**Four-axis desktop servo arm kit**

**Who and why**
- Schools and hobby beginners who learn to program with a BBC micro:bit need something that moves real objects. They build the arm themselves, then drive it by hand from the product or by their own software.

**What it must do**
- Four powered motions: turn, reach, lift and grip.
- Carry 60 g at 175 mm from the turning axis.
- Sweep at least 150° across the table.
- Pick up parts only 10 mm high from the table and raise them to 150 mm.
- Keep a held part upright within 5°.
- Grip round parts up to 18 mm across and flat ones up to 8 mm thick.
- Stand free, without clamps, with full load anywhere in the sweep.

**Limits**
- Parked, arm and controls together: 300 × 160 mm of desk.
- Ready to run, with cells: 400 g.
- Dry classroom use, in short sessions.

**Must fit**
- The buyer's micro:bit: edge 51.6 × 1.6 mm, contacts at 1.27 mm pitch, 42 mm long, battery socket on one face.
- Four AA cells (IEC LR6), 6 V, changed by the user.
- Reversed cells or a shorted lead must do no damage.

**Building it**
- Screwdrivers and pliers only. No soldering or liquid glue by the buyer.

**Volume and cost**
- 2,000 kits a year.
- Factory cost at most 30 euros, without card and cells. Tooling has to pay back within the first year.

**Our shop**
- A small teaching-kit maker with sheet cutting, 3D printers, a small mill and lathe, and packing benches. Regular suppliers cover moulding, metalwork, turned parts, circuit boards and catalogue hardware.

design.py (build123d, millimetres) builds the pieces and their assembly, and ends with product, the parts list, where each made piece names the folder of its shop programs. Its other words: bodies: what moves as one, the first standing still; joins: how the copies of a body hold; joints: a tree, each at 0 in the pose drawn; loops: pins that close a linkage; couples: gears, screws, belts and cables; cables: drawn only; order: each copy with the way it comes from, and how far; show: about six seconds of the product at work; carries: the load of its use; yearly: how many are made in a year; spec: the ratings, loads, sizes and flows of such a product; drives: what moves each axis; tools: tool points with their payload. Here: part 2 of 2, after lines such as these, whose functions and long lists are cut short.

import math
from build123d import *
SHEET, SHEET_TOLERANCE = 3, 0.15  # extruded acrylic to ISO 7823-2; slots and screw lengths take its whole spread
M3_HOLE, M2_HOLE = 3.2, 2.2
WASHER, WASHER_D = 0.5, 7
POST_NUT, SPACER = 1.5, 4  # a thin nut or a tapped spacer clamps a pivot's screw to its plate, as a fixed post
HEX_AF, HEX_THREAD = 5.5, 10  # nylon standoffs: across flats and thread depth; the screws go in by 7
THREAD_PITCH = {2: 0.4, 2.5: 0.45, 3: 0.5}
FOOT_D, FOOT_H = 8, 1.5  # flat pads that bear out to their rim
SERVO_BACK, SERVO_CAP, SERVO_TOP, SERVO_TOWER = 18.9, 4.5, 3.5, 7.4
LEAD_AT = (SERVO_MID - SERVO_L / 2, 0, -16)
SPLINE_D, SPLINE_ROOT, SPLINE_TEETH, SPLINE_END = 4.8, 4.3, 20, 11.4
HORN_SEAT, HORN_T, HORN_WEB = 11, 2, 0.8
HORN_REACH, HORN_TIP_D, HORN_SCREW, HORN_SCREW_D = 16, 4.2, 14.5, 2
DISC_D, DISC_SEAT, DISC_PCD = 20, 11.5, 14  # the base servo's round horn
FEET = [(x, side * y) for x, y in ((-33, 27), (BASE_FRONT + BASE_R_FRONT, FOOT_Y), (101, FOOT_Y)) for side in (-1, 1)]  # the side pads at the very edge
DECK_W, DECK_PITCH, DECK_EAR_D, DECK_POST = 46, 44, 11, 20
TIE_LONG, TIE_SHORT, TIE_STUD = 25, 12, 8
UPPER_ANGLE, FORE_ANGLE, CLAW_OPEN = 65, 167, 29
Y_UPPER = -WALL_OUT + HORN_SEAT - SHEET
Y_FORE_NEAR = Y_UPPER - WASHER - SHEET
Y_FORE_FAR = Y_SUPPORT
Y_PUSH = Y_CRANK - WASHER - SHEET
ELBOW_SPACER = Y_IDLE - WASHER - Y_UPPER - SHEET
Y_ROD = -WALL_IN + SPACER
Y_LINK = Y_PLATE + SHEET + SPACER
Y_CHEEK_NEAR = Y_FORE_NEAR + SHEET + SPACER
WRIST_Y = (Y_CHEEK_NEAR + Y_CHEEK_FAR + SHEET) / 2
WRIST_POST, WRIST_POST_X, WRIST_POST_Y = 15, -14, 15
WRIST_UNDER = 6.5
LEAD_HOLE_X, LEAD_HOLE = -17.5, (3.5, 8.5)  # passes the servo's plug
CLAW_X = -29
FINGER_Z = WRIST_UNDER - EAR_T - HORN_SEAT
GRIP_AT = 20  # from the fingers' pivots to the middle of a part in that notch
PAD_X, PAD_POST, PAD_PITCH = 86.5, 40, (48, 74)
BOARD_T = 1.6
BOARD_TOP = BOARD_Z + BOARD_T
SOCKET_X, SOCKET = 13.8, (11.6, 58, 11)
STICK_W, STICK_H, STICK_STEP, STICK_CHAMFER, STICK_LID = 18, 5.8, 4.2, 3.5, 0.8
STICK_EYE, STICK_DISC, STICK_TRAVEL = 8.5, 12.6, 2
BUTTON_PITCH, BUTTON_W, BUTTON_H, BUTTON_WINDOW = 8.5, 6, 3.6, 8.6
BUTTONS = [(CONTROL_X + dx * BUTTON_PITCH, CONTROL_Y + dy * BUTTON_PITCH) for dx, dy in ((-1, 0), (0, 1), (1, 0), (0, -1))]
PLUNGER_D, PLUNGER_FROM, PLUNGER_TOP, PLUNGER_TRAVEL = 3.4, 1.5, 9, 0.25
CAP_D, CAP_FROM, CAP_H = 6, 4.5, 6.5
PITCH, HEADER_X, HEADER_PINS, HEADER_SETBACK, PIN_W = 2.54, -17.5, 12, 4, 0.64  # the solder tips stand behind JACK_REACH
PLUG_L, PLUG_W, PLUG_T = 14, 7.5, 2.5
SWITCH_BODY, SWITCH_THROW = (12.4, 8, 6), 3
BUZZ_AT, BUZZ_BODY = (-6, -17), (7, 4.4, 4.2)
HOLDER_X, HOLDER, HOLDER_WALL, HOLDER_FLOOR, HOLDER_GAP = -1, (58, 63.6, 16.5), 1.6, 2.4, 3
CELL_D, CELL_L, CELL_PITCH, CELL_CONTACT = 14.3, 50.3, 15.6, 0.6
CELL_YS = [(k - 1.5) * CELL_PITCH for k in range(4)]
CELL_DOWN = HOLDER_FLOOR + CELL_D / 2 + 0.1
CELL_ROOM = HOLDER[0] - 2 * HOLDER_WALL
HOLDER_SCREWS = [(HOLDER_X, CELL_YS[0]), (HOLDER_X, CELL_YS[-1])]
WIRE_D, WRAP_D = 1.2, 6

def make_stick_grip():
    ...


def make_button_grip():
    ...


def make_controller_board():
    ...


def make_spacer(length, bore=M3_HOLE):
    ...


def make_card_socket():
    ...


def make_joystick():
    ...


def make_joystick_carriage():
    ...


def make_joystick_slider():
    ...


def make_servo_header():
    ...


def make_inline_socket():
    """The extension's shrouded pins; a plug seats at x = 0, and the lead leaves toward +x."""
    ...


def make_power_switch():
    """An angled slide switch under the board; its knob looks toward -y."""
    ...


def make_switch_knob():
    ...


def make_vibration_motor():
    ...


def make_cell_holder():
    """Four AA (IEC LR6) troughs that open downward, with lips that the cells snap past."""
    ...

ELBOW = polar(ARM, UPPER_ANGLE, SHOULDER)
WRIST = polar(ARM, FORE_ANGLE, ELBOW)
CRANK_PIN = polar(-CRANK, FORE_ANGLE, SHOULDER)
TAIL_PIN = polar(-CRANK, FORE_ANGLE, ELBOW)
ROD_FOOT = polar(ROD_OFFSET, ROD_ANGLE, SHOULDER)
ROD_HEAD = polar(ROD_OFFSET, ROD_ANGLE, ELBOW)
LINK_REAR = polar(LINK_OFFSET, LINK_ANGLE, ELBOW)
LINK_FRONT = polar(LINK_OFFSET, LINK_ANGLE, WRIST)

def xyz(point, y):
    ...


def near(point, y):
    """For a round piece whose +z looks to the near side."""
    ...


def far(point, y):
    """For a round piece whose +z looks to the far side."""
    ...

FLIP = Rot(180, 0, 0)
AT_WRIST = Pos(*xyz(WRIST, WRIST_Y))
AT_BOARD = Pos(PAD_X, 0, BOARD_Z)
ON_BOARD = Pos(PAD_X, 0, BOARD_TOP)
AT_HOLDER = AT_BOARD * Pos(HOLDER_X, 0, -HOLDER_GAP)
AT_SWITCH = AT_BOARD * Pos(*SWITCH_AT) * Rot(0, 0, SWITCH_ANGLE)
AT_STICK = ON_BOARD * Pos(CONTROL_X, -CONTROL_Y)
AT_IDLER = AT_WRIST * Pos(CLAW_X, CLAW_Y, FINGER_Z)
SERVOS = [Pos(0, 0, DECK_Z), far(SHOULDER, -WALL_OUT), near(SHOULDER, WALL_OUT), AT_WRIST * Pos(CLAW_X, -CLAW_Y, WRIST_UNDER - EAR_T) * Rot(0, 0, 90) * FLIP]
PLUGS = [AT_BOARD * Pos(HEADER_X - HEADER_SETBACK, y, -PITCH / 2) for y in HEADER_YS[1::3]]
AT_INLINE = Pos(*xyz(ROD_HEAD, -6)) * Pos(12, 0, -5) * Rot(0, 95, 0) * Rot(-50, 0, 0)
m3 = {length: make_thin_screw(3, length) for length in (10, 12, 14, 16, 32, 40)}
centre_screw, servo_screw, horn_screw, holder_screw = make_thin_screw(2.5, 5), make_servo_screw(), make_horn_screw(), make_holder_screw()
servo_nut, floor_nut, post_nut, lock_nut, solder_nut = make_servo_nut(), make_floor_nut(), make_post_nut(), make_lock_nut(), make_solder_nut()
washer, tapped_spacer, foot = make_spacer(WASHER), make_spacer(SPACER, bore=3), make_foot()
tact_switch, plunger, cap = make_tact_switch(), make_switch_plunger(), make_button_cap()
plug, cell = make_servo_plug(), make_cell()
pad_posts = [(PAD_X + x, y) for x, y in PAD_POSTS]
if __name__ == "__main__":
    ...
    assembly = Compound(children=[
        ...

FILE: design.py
        near(ELBOW, Y_FORE_NEAR) * post_nut,  # Post nut-2
        near(LINK_FRONT, Y_CHEEK_NEAR) * post_nut,  # Post nut-3
        near(ROD_FOOT, Y_ROD) * tapped_spacer,  # Link spacer-1
        near(ROD_HEAD, Y_ROD) * tapped_spacer,  # Link spacer-2
        near(LINK_REAR, Y_LINK) * tapped_spacer,  # Link spacer-3
        near(WRIST, Y_CHEEK_NEAR) * tapped_spacer,  # Link spacer-4
        far(ELBOW, Y_UPPER + SHEET) * make_spacer(ELBOW_SPACER),  # Elbow spacer-1
        AT_BOARD * make_controller_board(),  # Controller board-1
        ON_BOARD * make_stick_grip(),  # Stick grip-1
        ON_BOARD * make_button_grip(),  # Button grip-1
        *[Pos(x, y, BOARD_TOP + SHEET) * m3[12] for x, y in pad_posts],  # Grip screw
        ON_BOARD * Pos(SOCKET_X, 0) * make_card_socket(),  # Card socket-1
        AT_STICK * make_joystick(),  # Joystick-1
        AT_STICK * make_joystick_carriage(),  # Joystick carriage-1
        AT_STICK * make_joystick_slider(),  # Joystick slider-1
        *[ON_BOARD * Pos(x, y) * Rot(0, 0, 45) * tact_switch for x, y in BUTTONS],  # Tact switch
        *[ON_BOARD * Pos(x, y) * plunger for x, y in BUTTONS],  # Switch plunger
        *[ON_BOARD * Pos(x, y, CAP_FROM) * cap for x, y in BUTTONS],  # Button cap
        ON_BOARD * Pos(*BUZZ_AT) * make_vibration_motor(),  # Vibration motor-1
        AT_BOARD * Pos(HEADER_X, 0) * make_servo_header(),  # Servo header-1
        AT_SWITCH * make_power_switch(),  # Power switch-1
        AT_SWITCH * Pos(-SWITCH_THROW / 2, 0) * make_switch_knob(),  # Switch knob-1
        *[AT_BOARD * Pos(x, y) * solder_nut for x, y in HOLDER_SCREWS],  # Solder nut
        AT_HOLDER * make_cell_holder(),  # Cell holder-1
        *[AT_HOLDER * Pos(0, y, -HOLDER_FLOOR) * FLIP * holder_screw for _, y in HOLDER_SCREWS],  # Holder screw
        *[AT_HOLDER * Pos(0, y, -CELL_DOWN) * Rot(0, 90 * (-1) ** k, 0) * Pos(0, 0, CELL_ROOM / 2 - CELL_CONTACT - CELL_L) * cell for k, y in enumerate(CELL_YS)],  # Cell
        *[place * plug for place in [*PLUGS, AT_INLINE]],  # Servo plug
        AT_INLINE * make_inline_socket(),  # Inline socket-1
    ])


# ---------------------------------------------------------------- The product
WHITE, BLUE, NYLON, BLACK, STEEL = "#f2f2f0 plastic", "#1478dc plastic", "#e9e8e0 plastic", "#161616 plastic", "nickel"


def cut(folder, finish):
    return {"folder": folder, "material": "acrylic", "finish": finish}


def thread(male, d, pitch, start, end):
    return {"male": male, "d": d, "pitch": pitch, "from": [0, 0, start], "to": [0, 0, end]}


def thin_screw(d, length):
    return {"bought": f"thin flat head screw, cross recess, M{d}x{length}", "material": "steel", "finish": STEEL,
            "threads": [thread(True, d, THREAD_PITCH[d], 0, -length)]}


def standoff(length):
    depth = min(HEX_THREAD, length / 2)
    return {"bought": f"nylon hexagon standoff M3x{length}, female-female", "material": "PA6", "finish": NYLON,
            "threads": [thread(False, 3, 0.5, 0, depth), thread(False, 3, 0.5, length, length - depth)]}


def unit(name, finish, grams, material="PA6"):
    return {"bought": name, "material": material, "finish": finish, "grams": grams}


def copies(name, *numbers):
    return [f"{name}-{n}" for n in numbers]


def run(name, first, last):
    return copies(name, *range(first, last + 1))


def point(place, x=0, y=0, z=0):
    return list((place * Pos(x, y, z)).position)


def way(place, x, y, z):
    return list((place * Pos(x, y, z)).position - place.position)


def put(what, side=None, travel=30):
    what = [what] if isinstance(what, str) else what
    return {"put": what, "from": side, "travel": travel} if side else {"put": what}


def group(name, side, steps, travel=40):
    return [{"group": name, "steps": steps}, put("@" + name, side, travel)]


def hinge(name, on, moves, at, axis, limits=None, **more):
    return {"name": name, "type": "hinge", "on": on, "moves": moves, "at": at, "axis": axis, **({"range": limits} if limits else {}), **more}


def control(name, on, moves, at, axis, limits):
    return {"name": name, "type": "slide", "on": on, "moves": moves, "at": at, "axis": axis, "range": limits}


def servo_steps(n, side, heads):
    """Servo n goes into its plate from that side; its screws come from the side of heads."""
    ears = (2 * n - 1, 2 * n)
    screws = copies("Base servo screw", *ears) if n == 1 else copies("Servo screw", *[k - 2 for k in ears])
    return [put([f"Servo case-{n}", f"Servo output-{n}"], side), put(screws, heads), put(copies("Servo nut", *ears), [-v for v in heads])]


def horn_steps(name, plate, horn_copy, screws, n, shaft, nuts=None):
    """The horn is screwed to its plate, pushed on the spline of servo n and held by the centre screw."""
    steps = [put(plate), put(horn_copy, shaft, 10), put(screws, [-v for v in shaft], 10), *([put(nuts, shaft, 10)] if nuts else [])]
    return [*group(name, shaft, steps, 15), put(f"Centre screw-{n}", shaft, 10)]


def post_steps(screw_copy, clamp):
    """A screw from the near side, and the nut or tapped spacer that clamps it to its plate."""
    return [put(screw_copy, NEAR, 45), put(clamp, FAR, 45)]


ABOVE, BELOW, NEAR, FAR, AHEAD, BEHIND = [0, 0, 1], [0, 0, -1], [0, -1, 0], [0, 1, 0], [-1, 0, 0], [1, 0, 0]
SERVO = "MG90S micro servo 4.8-6 V, 0.215 N m stall at 6 V, 0.7 A"
JOYSTICK, SWITCH = "slide joystick 18 x 18, two 10k tracks, self-centring", "angled slide switch SPDT 30 V 3 A"
TACT = "tact switch 6 x 6 x 9, 12 V 50 mA, surface mount"
WIRES = ("#e8821e plastic", "#c8201a plastic", "#4a2414 plastic")  # signal, supply, ground


def lead(stations):
    """The three wires of a flat servo lead. A station is a body, a point, the heading there and the step from wire to wire."""
    return [{"d": WIRE_D, "finish": finish,
             "through": [[body, list(Vector(at) + Vector(step) * k), list(Vector(heading).normalized())] for body, at, heading, step in stations]}
            for k, finish in zip((-1, 0, 1), WIRES)]


def flat(body, at, heading, across):
    """A station where the wires lie side by side, as nearly along across as the heading allows."""
    along = Vector(heading).normalized()
    return body, at, heading, (Vector(across) - along * along.dot(Vector(across))).normalized() * WIRE_D


def outlet(body, servo, side=1):
    return flat(body, point(servo * Pos(*LEAD_AT), x=0.4), way(servo, -1, 0, 0), way(servo, 0, side, 0))


def crimps(body, place, x, heading):
    """The station in a plug's three crimps, x along the plug."""
    return body, point(place, x), way(place, heading, 0, 0), way(place, 0, PITCH, 0)


def in_wrap(layer):
    return [flat(body, Vector(at) + Vector(0, 1, 0).cross(Vector(heading)).normalized() * layer * WIRE_D, heading, FAR) for body, at, heading in WRAP]


WRAP = [("elbow plate", (59.5, -8, 121), (-0.32, 0.1, -1)), ("frame", (42.5, 2, 64), (-0.2, 0.1, -1)), ("frame", (41.5, 3.5, 54), (-0.1, 0.2, -1))]
BASE_LEAD = [outlet("frame", SERVOS[0], -1), flat("frame", (-12.5, -5, 13), (0, -1, 1), (1, 0, 0)), flat("frame", (-5, -10, 18), (1, -0.1, 0.1), FAR),
             flat("frame", (16, -10.5, 18.5), (1, 0, 0), FAR), flat("frame", (30.5, -11.5, 22), (1, 0, 0.7), FAR), flat("frame", (40, -11.5, 36), (0.45, 0, 1), FAR),
             crimps("frame", PLUGS[0], 1 - PLUG_L, 1)]
SHOULDER_LEAD = [outlet("turret", SERVOS[1]), flat("turret", (-29.5, -39, 74), (0.1, 0, 1), (-0.2, -1, 0)), flat("turret", (-18, -38, 85.5), (1, 0.1, 0.7), (0.5, -0.6, -0.7)),
                 flat("elbow plate", (50, -21, 133.5), (1, 0.35, 0.6), (0.4, -0.6, -0.7)), flat("elbow plate", (59.5, -13, 132), (0.2, 0.6, -1), (-1, 0.3, 0)),
                 *in_wrap(0), crimps("frame", PLUGS[1], 1 - PLUG_L, 1)]
ELBOW_LEAD = [outlet("turret", SERVOS[2], -1), flat("turret", (-28, 39, 74), (0.1, 0, 1), (1, 0.6, 0)), flat("turret", (-21, 37, 98), (0.3, -0.15, 1), FAR),
              flat("elbow plate", (16, 24, 137), (1, -0.25, 0.1), FAR), flat("elbow plate", (52, 19, 131), (1, -0.3, -0.3), FAR),
              flat("elbow plate", (63, 5, 128), (0, -1, 0.1), ABOVE), *in_wrap(1), crimps("frame", PLUGS[2], 1 - PLUG_L, 1)]
CLAW_LEAD = [outlet("wrist", SERVOS[3]), flat("wrist", (-83, -24.5, 180.5), (1, 0, 0.5), BELOW), flat("wrist", (-74.5, -13.5, 180), (0.1, 1, -0.2), (-1, 0, -0.5)),
             flat("wrist", point(AT_WRIST, LEAD_HOLE_X, 0, WRIST_UNDER + SHEET), BELOW, NEAR), flat("wrist", point(AT_WRIST, -6, 0, -4), (1, 0, -0.1), NEAR),
             flat("wrist", point(AT_WRIST, 6, 0, -3.5), (1, 0, 0.05), NEAR), flat("forearm", (-33.5, WRIST_Y, 168), (0.15, 0, 1), NEAR),
             flat("forearm", (-27, WRIST_Y, 191), (1, 0, 0.6), (0.5, -1, -0.6)), flat("elbow plate", (36, -6, 181.5), (1, -0.05, -0.5), (-0.4, -1, -0.7)),
             crimps("elbow plate", AT_INLINE, 1 - PLUG_L, 1)]
EXTENSION = [crimps("elbow plate", AT_INLINE, PLUG_L - 1, 1), *in_wrap(-1), crimps("frame", PLUGS[3], 1 - PLUG_L, 1)]
CABLES = [*lead(BASE_LEAD), *lead(SHOULDER_LEAD), *lead(ELBOW_LEAD), *lead(CLAW_LEAD), *lead(EXTENSION),
          {"d": WRAP_D, "finish": "#ece6e8 plastic", "through": [[body, list(at), list(Vector(heading).normalized())] for body, at, heading in WRAP]}]

product = {
    "name": "Four-axis desktop servo arm kit",
    "yearly": 2000,  # a small maker's teaching kit
    "pieces": {
        "Base plate": cut("base_plate", WHITE),
        "Deck": cut("deck", WHITE),
        "Turret floor": cut("turret_floor", BLUE),
        "Near wall": cut("near_wall", BLUE),
        "Far wall": cut("far_wall", BLUE),
        "Inner support": cut("inner_support", WHITE),
        "Upper arm": cut("upper_arm", BLUE),
        "Idle arm": cut("idle_arm", WHITE),
        "Near forearm": cut("idle_arm", BLUE),
        "Tail forearm": cut("tail_forearm", BLUE),
        "Crank": cut("crank", BLUE),
        "Push rod": cut("rod", WHITE),
        "Levelling rod": cut("rod", BLUE),
        "Levelling link": cut("rod", WHITE),
        "Elbow plate": cut("elbow_plate", WHITE),
        "Mast cheek": cut("mast_cheek", WHITE),
        "Plain cheek": cut("plain_cheek", WHITE),
        "Wrist plate": cut("wrist_plate", WHITE),
        "Wrist sole": cut("wrist_sole", WHITE),
        "Drive finger": cut("drive_finger", BLUE),
        "Idler finger": cut("idler_finger", BLUE),
        "Stick grip": cut("stick_grip", BLUE),
        "Button grip": cut("button_grip", WHITE),
        "Controller board": {"folder": "controller_board", "material": "FR4", "finish": WHITE},
        "Servo case": unit(SERVO, "#232124 plastic", 12, "PC"),
        "Servo output": {**unit(SERVO, "brass", 1.4, "brass"), "threads": [thread(False, 2.5, 0.45, SPLINE_END, SPLINE_END - 5.5)]},
        "Single horn": unit("single-arm servo horn, 20-tooth spline", BLACK, 0.3),
        "Round horn": unit(f"round servo horn {DISC_D}, four holes, 20-tooth spline", BLACK, 0.7),
        "Centre screw": thin_screw(2.5, 5),
        "Horn screw": {"bought": "blunt tapping screw for plastics, pan head, cross recess, 2x5", "material": "steel", "finish": STEEL,
                       "threads": [thread(True, HORN_SCREW_D, -0.6, 0, -SHEET - HORN_T)]},
        "Floor screw": thin_screw(2, 8),
        "Floor nut": {"bought": "ISO10511 M2", "finish": STEEL},
        "Base servo screw": thin_screw(2, 8),
        "Servo screw": {"bought": "ISO7045 M2x8", "finish": STEEL},
        "Servo nut": {"bought": "ISO4032 M2", "finish": STEEL},
        "Frame screw": thin_screw(3, 10),
        "Grip screw": thin_screw(3, 12),
        "Pivot screw": thin_screw(3, 12),
        "Rod screw": thin_screw(3, 16),
        "Link screw": thin_screw(3, 16),
        "Mast screw": thin_screw(3, 14),
        "Wrist screw": thin_screw(3, 32),
        "Elbow screw": thin_screw(3, 40),
        "Lock nut": {"bought": "ISO10511 M3", "finish": STEEL},
        "Post nut": {"bought": "ISO4035 M3", "finish": STEEL},
        "Washer": {"bought": "NYLON M3", "finish": WHITE},
        "Link spacer": {"bought": f"round nylon spacer {WASHER_D} x {SPACER}, tapped M3", "material": "PA6", "finish": WHITE,
                        "threads": [thread(False, 3, 0.5, 0, SPACER)]},
        "Elbow spacer": {"bought": f"nylon spacer {WASHER_D} x {M3_HOLE} x {ELBOW_SPACER:g}", "material": "PA6", "finish": WHITE},
        "Deck standoff": standoff(DECK_POST),
        "Controller standoff": standoff(PAD_POST),
        "Wrist standoff": standoff(WRIST_POST),
        "Long cross standoff": standoff(TIE_LONG),
        "Short cross standoff": {"bought": f"nylon hexagon standoff M3x{TIE_SHORT}+{TIE_STUD}, male-female", "material": "PA6", "finish": NYLON,
                                 "threads": [thread(True, 3, 0.5, 0, -TIE_STUD), thread(False, 3, 0.5, TIE_SHORT, TIE_SHORT - TIE_STUD)]},
        "Foot": {"bought": f"self-adhesive flat rubber pad {FOOT_D} x {FOOT_H}", "material": "rubber", "finish": "clear"},
        "Card socket": unit("micro:bit edge connector, 40 contacts at 1.27, angled, surface mount with four solder legs", "#1268b8 plastic", 7),
        "Joystick": unit(JOYSTICK, "#8cb83c plastic", 2.2),
        "Joystick carriage": unit(JOYSTICK, BLACK, 0.1),
        "Joystick slider": unit(JOYSTICK, BLACK, 0.3),
        "Tact switch": unit(TACT, BLACK, 0.2),
        "Switch plunger": unit(TACT, BLACK, 0.1),
        "Button cap": unit("round cap 6 x 6.5 for tact switches", "#3c96e6 plastic", 0.15, "ABS"),
        "Vibration motor": unit("vibration motor 3 V 80 mA, surface mount", STEEL, 1, "steel"),
        "Servo header": unit("angled pin header 1 x 12, 2.54 pitch, 3 A a pin", BLACK, 0.9),
        "Power switch": unit(SWITCH, STEEL, 1.2, "steel"),
        "Switch knob": unit(SWITCH, BLACK, 0.1),
        "Solder nut": {**unit("solder-in spacer nut M3x3, tinned", "tin", 0.6, "brass"), "threads": [thread(False, 3, 0.5, -HOLDER_GAP, BOARD_T)]},
        "Cell holder": unit("cell holder 4 x AA in series, 6 V, with spring contacts and solder pins", BLACK, 16, "PP"),
        "Holder screw": {"bought": "ISO10642 M3x6", "finish": STEEL},
        "Cell": {"bought": "CELL AA", "grams": 23.5},
        "Servo plug": unit("servo lead plug, 3-way 2.54, 3 A", BLACK, 0.4),
        "Inline socket": unit("servo extension lead socket, 3-way 2.54, 3 A", BLACK, 0.8),
    },
    # The six pivots that keep the claw level, and the idler's, are fixed posts: each screw is clamped to one plate, and the other links turn on it
    # The screws of the idle arm's foot and of the push rod float in both links; each is counted with one of them
    # The two bars of the upper arm, and the two of the forearm, are only pinned together; each pair is counted as one body
    # The inline plugs and the top of the wrap hang free on their leads; they are counted with the elbow plate beside them
    "bodies": {
        "frame": ["Base plate-1"],
        "turret": ["Turret floor-1", "Servo output-1", "Round horn-1", "Centre screw-1", *run("Floor screw", 1, 4), *run("Floor nut", 1, 4),
                   "Near wall-1", "Far wall-1", "Inner support-1",
                   *run("Long cross standoff", 1, 2), *run("Short cross standoff", 1, 2), *copies("Frame screw", 13, 14, 19, 20), *run("Servo case", 2, 3),
                   *run("Servo screw", 1, 4), *run("Servo nut", 3, 6), "Pivot screw-1", "Lock nut-1", "Washer-1", "Rod screw-1", "Lock nut-6", "Link spacer-1"],
        "upper arm": ["Upper arm-1", "Servo output-2", "Single horn-1", "Centre screw-2", "Horn screw-1", "Idle arm-1", "Elbow spacer-1", *run("Washer", 4, 6)],
        "crank": ["Crank-1", "Servo output-3", "Single horn-2", "Centre screw-3", "Horn screw-2", "Pivot screw-2", "Lock nut-2", "Washer-2"],
        "push rod": ["Push rod-1", "Pivot screw-3", "Lock nut-3", "Washer-3"],
        "forearm": ["Tail forearm-1", "Near forearm-1", "Wrist screw-1", "Link spacer-4", "Washer-7", "Lock nut-10"],
        "levelling rod": ["Levelling rod-1"],
        "elbow plate": ["Elbow plate-1", "Elbow screw-1", "Post nut-2", "Rod screw-2", "Link screw-1", *run("Link spacer", 2, 3), *run("Lock nut", 7, 9),
                        "Servo plug-5", "Inline socket-1"],
        "levelling link": ["Levelling link-1", "Mast screw-1", "Post nut-3", "Lock nut-4"],
        "wrist": ["Wrist plate-1", "Wrist sole-1", "Mast cheek-1", "Plain cheek-1", *run("Wrist standoff", 1, 2), *run("Frame screw", 15, 18), "Servo case-4",
                  *run("Servo screw", 5, 6), *run("Servo nut", 7, 8), "Pivot screw-4", "Post nut-1", "Lock nut-5"],
        "drive finger": ["Drive finger-1", "Servo output-4", "Single horn-3", "Centre screw-4", "Horn screw-3"],
        "idler finger": ["Idler finger-1"],
        **{f"button {n}": [f"Switch plunger-{n}", f"Button cap-{n}"] for n in range(1, 5)},
        "stick carriage": ["Joystick carriage-1"],
        "stick": ["Joystick slider-1"],
        "power knob": ["Switch knob-1"],
    },
    "joins": [
        *[[foot_copy, "Base plate-1", "glue"] for foot_copy in run("Foot", 1, len(FEET))],
        *[[part, "Controller board-1", "solder"] for part in ["Card socket-1", "Joystick-1", *run("Tact switch", 1, 4), "Vibration motor-1", "Servo header-1",
                                                              "Power switch-1", "Cell holder-1", *run("Solder nut", 1, 2)]],
        *[[f"Button cap-{n}", f"Switch plunger-{n}", "press"] for n in range(1, 5)],
        *[[f"Servo plug-{n}", "Servo header-1", "press"] for n in range(1, 5)],
        ["Servo plug-5", "Inline socket-1", "press"],
        *[[cell_copy, "Cell holder-1", "snap"] for cell_copy in run("Cell", 1, 4)],
    ],
    "joints": [
        hinge("base", "frame", "turret", point(SERVOS[0], z=SERVO_TOP), ABOVE, [-90, 90]),
        # Shoulder and elbow limit each other: the card's program keeps upper arm and forearm 25 to 155 degrees apart, and the
        # push rod butts on horn or elbow nut before its parallelogram lies flat. Each range is that axis' whole travel
        hinge("shoulder", "turret", "upper arm", point(SERVOS[1], z=SERVO_TOP), NEAR, [-15, 105], after={"elbow": 30}),
        hinge("elbow", "turret", "crank", point(SERVOS[2], z=SERVO_TOP), NEAR, [-8, 95], after={"shoulder": 50}),
        hinge("claw", "wrist", "drive finger", point(SERVOS[3], z=SERVO_TOP), ABOVE, [-CLAW_OPEN, 45 - CLAW_OPEN]),
        hinge("plate pivot", "upper arm", "elbow plate", xyz(ELBOW, Y_UPPER), NEAR),
        hinge("forearm pivot", "elbow plate", "forearm", xyz(ELBOW, Y_FORE_FAR), NEAR),
        hinge("crank pin", "crank", "push rod", xyz(CRANK_PIN, Y_PUSH), NEAR),
        hinge("rod foot", "turret", "levelling rod", xyz(ROD_FOOT, Y_ROD), NEAR),
        hinge("link pivot", "elbow plate", "levelling link", xyz(LINK_REAR, Y_LINK), NEAR),
        hinge("wrist pivot", "forearm", "wrist", xyz(WRIST, WRIST_Y), NEAR),
        hinge("idler", "wrist", "idler finger", point(AT_IDLER), ABOVE),
        *[control(f"press {n}", "frame", f"button {n}", point(ON_BOARD, x, y, BUTTON_H), BELOW, [0, PLUNGER_TRAVEL]) for n, (x, y) in enumerate(BUTTONS, 1)],
        control("stick ahead", "frame", "stick carriage", point(AT_STICK, z=STICK_H), AHEAD, [-STICK_TRAVEL, STICK_TRAVEL]),
        control("stick aside", "stick carriage", "stick", point(AT_STICK, z=STICK_H), FAR, [-STICK_TRAVEL, STICK_TRAVEL]),
        control("power", "frame", "power knob", point(AT_SWITCH, z=-SWITCH_BODY[2] / 2), way(AT_SWITCH, 1, 0, 0), [0, SWITCH_THROW]),
    ],
    "loops": [
        {"between": ["push rod", "forearm"], "at": xyz(TAIL_PIN, Y_PUSH), "axis": NEAR},
        {"between": ["levelling rod", "elbow plate"], "at": xyz(ROD_HEAD, Y_ROD), "axis": NEAR},
        {"between": ["levelling link", "wrist"], "at": xyz(LINK_FRONT, Y_LINK), "axis": NEAR},
    ],
    "couples": [{"follows": "idler", "drive": "claw", "ratio": -1, "between": ["Idler finger-1", "Drive finger-1"]}],
    # Peak is the stall torque at 6 V, rated is half of it; speed is unloaded. With 60 g, in their worst poses, the shoulder holds 0.09 N m
    # and the elbow 0.07, half of what a servo gives when the cells have sagged to 4.8 V; the card can read that voltage on P0.
    "drives": [{"joint": joint, "by": [f"Servo case-{n}", f"Servo output-{n}"], "rated": 0.107, "peak": 0.215, "speed": 500, "brake": False}
               for n, joint in enumerate(("base", "shoulder", "elbow", "claw"), 1)],
    # The tool point lies in the notch behind the jaws' heels, which closes round a part up to 20 across with 3 N at rated torque;
    # the flat jaws take things up to 10 thick. The jaws come down to 5.5 over the table, at reaches of 150 to 180.
    "tools": [{"on": "Wrist plate-1", "at": point(AT_WRIST, CLAW_X - GRIP_AT, 0, FINGER_Z + SHEET / 2), "payload_kg": 0.06}],
    # Rail 3.3 V, 0.12 A: regulator U1 on VB, for the vibration motor and, through D1, the card, the joystick and the buttons.
    # Each servo holds its own driver and potentiometer, and takes VB, ground and 50 Hz pulses from the card; 0.7 A at stall.
    #   base: P13, BASE_LEAD, plug 1          shoulder: P14, SHOULDER_LEAD, plug 2
    #   elbow: P15, ELBOW_LEAD, plug 3        claw: P16, CLAW_LEAD, inline plug, EXTENSION, plug 4
    # On the board: joystick P1 and P2, buttons P5, P8, P9 and P11, vibration motor P12 through Q1, cell voltage P0.
    # The card, a BBC micro:bit, is the buyer's; the socket stands empty.
    "cables": CABLES,
    # Each servo is driven to a known angle before its horn goes on; the card's program trims what the spline's 18 degree steps leave.
    "order": [
        put("Base plate-1"),
        put(run("Deck standoff", 1, 4) + run("Controller standoff", 1, 4), ABOVE),
        put(run("Frame screw", 1, 8), BELOW),
        put(run("Foot", 1, len(FEET)), BELOW),
        *group("deck", ABOVE, [put("Deck-1"), *servo_steps(1, BELOW, ABOVE)]),
        put(run("Frame screw", 9, 12), ABOVE),
        *horn_steps("floor", "Turret floor-1", "Round horn-1", run("Floor screw", 1, 4), 1, ABOVE, run("Floor nut", 1, 4)),
        *group("support", ABOVE, [
            put("Inner support-1"), put("Pivot screw-1", FAR), put("Washer-1", NEAR), put("Idle arm-1", NEAR), put("Lock nut-1", NEAR)]),
        # The arm is stacked from the near side to the far one: each post is fixed first, and links, spacers and washers are slid onto it
        *group("near wall", NEAR, [
            put("Near wall-1"), *servo_steps(2, NEAR, NEAR), *horn_steps("upper arm", "Upper arm-1", "Single horn-1", "Horn screw-1", 2, FAR),
            *post_steps("Rod screw-1", "Link spacer-1"), put("Levelling rod-1", FAR), put("Lock nut-6", FAR),
            put(run("Long cross standoff", 1, 2), FAR), put(run("Frame screw", 13, 14), NEAR),
            *group("elbow", NEAR, [
                put("Elbow plate-1"), *post_steps("Elbow screw-1", "Post nut-2"), *post_steps("Rod screw-2", "Link spacer-2"), *post_steps("Link screw-1", "Link spacer-3"),
                *group("near forearm", FAR, [put("Near forearm-1"), *post_steps("Wrist screw-1", "Link spacer-4")]), put("Washer-4", FAR, 40),
                *group("link", FAR, [put("Levelling link-1"), *post_steps("Mast screw-1", "Post nut-3")]), put("Lock nut-8", FAR)]),
            put("Lock nut-7", FAR), put("Elbow spacer-1", FAR, 40), put("Washer-5", FAR)]),
        put(run("Short cross standoff", 1, 2), FAR),
        *group("claw", FAR, [
            put("Wrist plate-1"), *servo_steps(4, BELOW, ABOVE), *horn_steps("finger", "Drive finger-1", "Single horn-3", "Horn screw-3", 4, BELOW),
            put(["Mast cheek-1", "Plain cheek-1"], BELOW), put(run("Wrist standoff", 1, 2), BELOW), put(copies("Frame screw", 16, 18), ABOVE),
            *group("sole", BELOW, [put("Wrist sole-1"), put("Pivot screw-4", BELOW), put("Post nut-1", ABOVE), put("Idler finger-1", ABOVE), put("Lock nut-5", ABOVE)]),
            put(copies("Frame screw", 15, 17), BELOW)]),
        put("Lock nut-4", FAR), put(run("Washer", 6, 7), FAR), put("Tail forearm-1", FAR), put(run("Lock nut", 9, 10), FAR),
        *group("far wall", FAR, [
            put("Far wall-1"), *servo_steps(3, FAR, FAR),
            *group("crank", NEAR, [put("Crank-1"), put("Single horn-2", NEAR, 10), put("Horn screw-2", FAR, 10),
                                   put("Pivot screw-2", FAR), put("Washer-2", NEAR), put("Push rod-1", NEAR), put("Lock nut-2", NEAR)], 15),
            put("Centre screw-3", NEAR, 10), put("Pivot screw-3", FAR), put("Washer-3", NEAR)]),
        put(run("Frame screw", 19, 20), FAR), put("Lock nut-3", NEAR, 6),
        *group("controller", ABOVE, [
            put("Controller board-1"), put(["Card socket-1", "Vibration motor-1"], ABOVE), put(["Joystick-1", "Joystick carriage-1", "Joystick slider-1"], ABOVE),
            *[put([f"Tact switch-{n}", f"Switch plunger-{n}"], ABOVE) for n in range(1, 5)],
            put(["Servo header-1", *run("Solder nut", 1, 2)], BELOW), put(["Power switch-1", "Switch knob-1"], BELOW),
            put("Cell holder-1", BELOW), put(run("Holder screw", 1, 2), BELOW), put(run("Button cap", 1, 4), ABOVE)]),
        put("Stick grip-1", ABOVE),
        put("Button grip-1", ABOVE),
        put(run("Grip screw", 1, 4), ABOVE),
        *[put(plug_copy, AHEAD, 10) for plug_copy in run("Servo plug", 1, 4)],
        put("Inline socket-1", BEHIND),
        put("Servo plug-5", way(AT_INLINE, -1, 0, 0), 15),
        # The cells go in from behind, under the holder, and a finger presses them up through the base's window
        {"put": run("Cell", 1, 4), "path": [[0, 0, -HOLDER[2]], [HOLDER[0] + 10, 0, 0]]},
    ],
    "show": [
        {"move": {"base": 45, "shoulder": 95, "elbow": 93, "claw": 10}, "seconds": 1.5},
        {"move": {"claw": -12}, "seconds": 0.5},
        {"move": {"shoulder": 25, "elbow": 15}, "seconds": 0.9},
        {"move": {"base": -50}, "seconds": 1},
        {"move": {"shoulder": 95, "elbow": 93}, "seconds": 0.9},
        {"move": {"claw": 10}, "seconds": 0.5},
        {"move": {"base": 0, "shoulder": 0, "elbow": 0, "claw": 0}, "seconds": 1.3},
    ],
    "carries": [{"on": ["Drive finger-1", "Idler finger-1"], "newtons": 0.6}],
    "spec": {"grams": 380, "volts": 6},
}
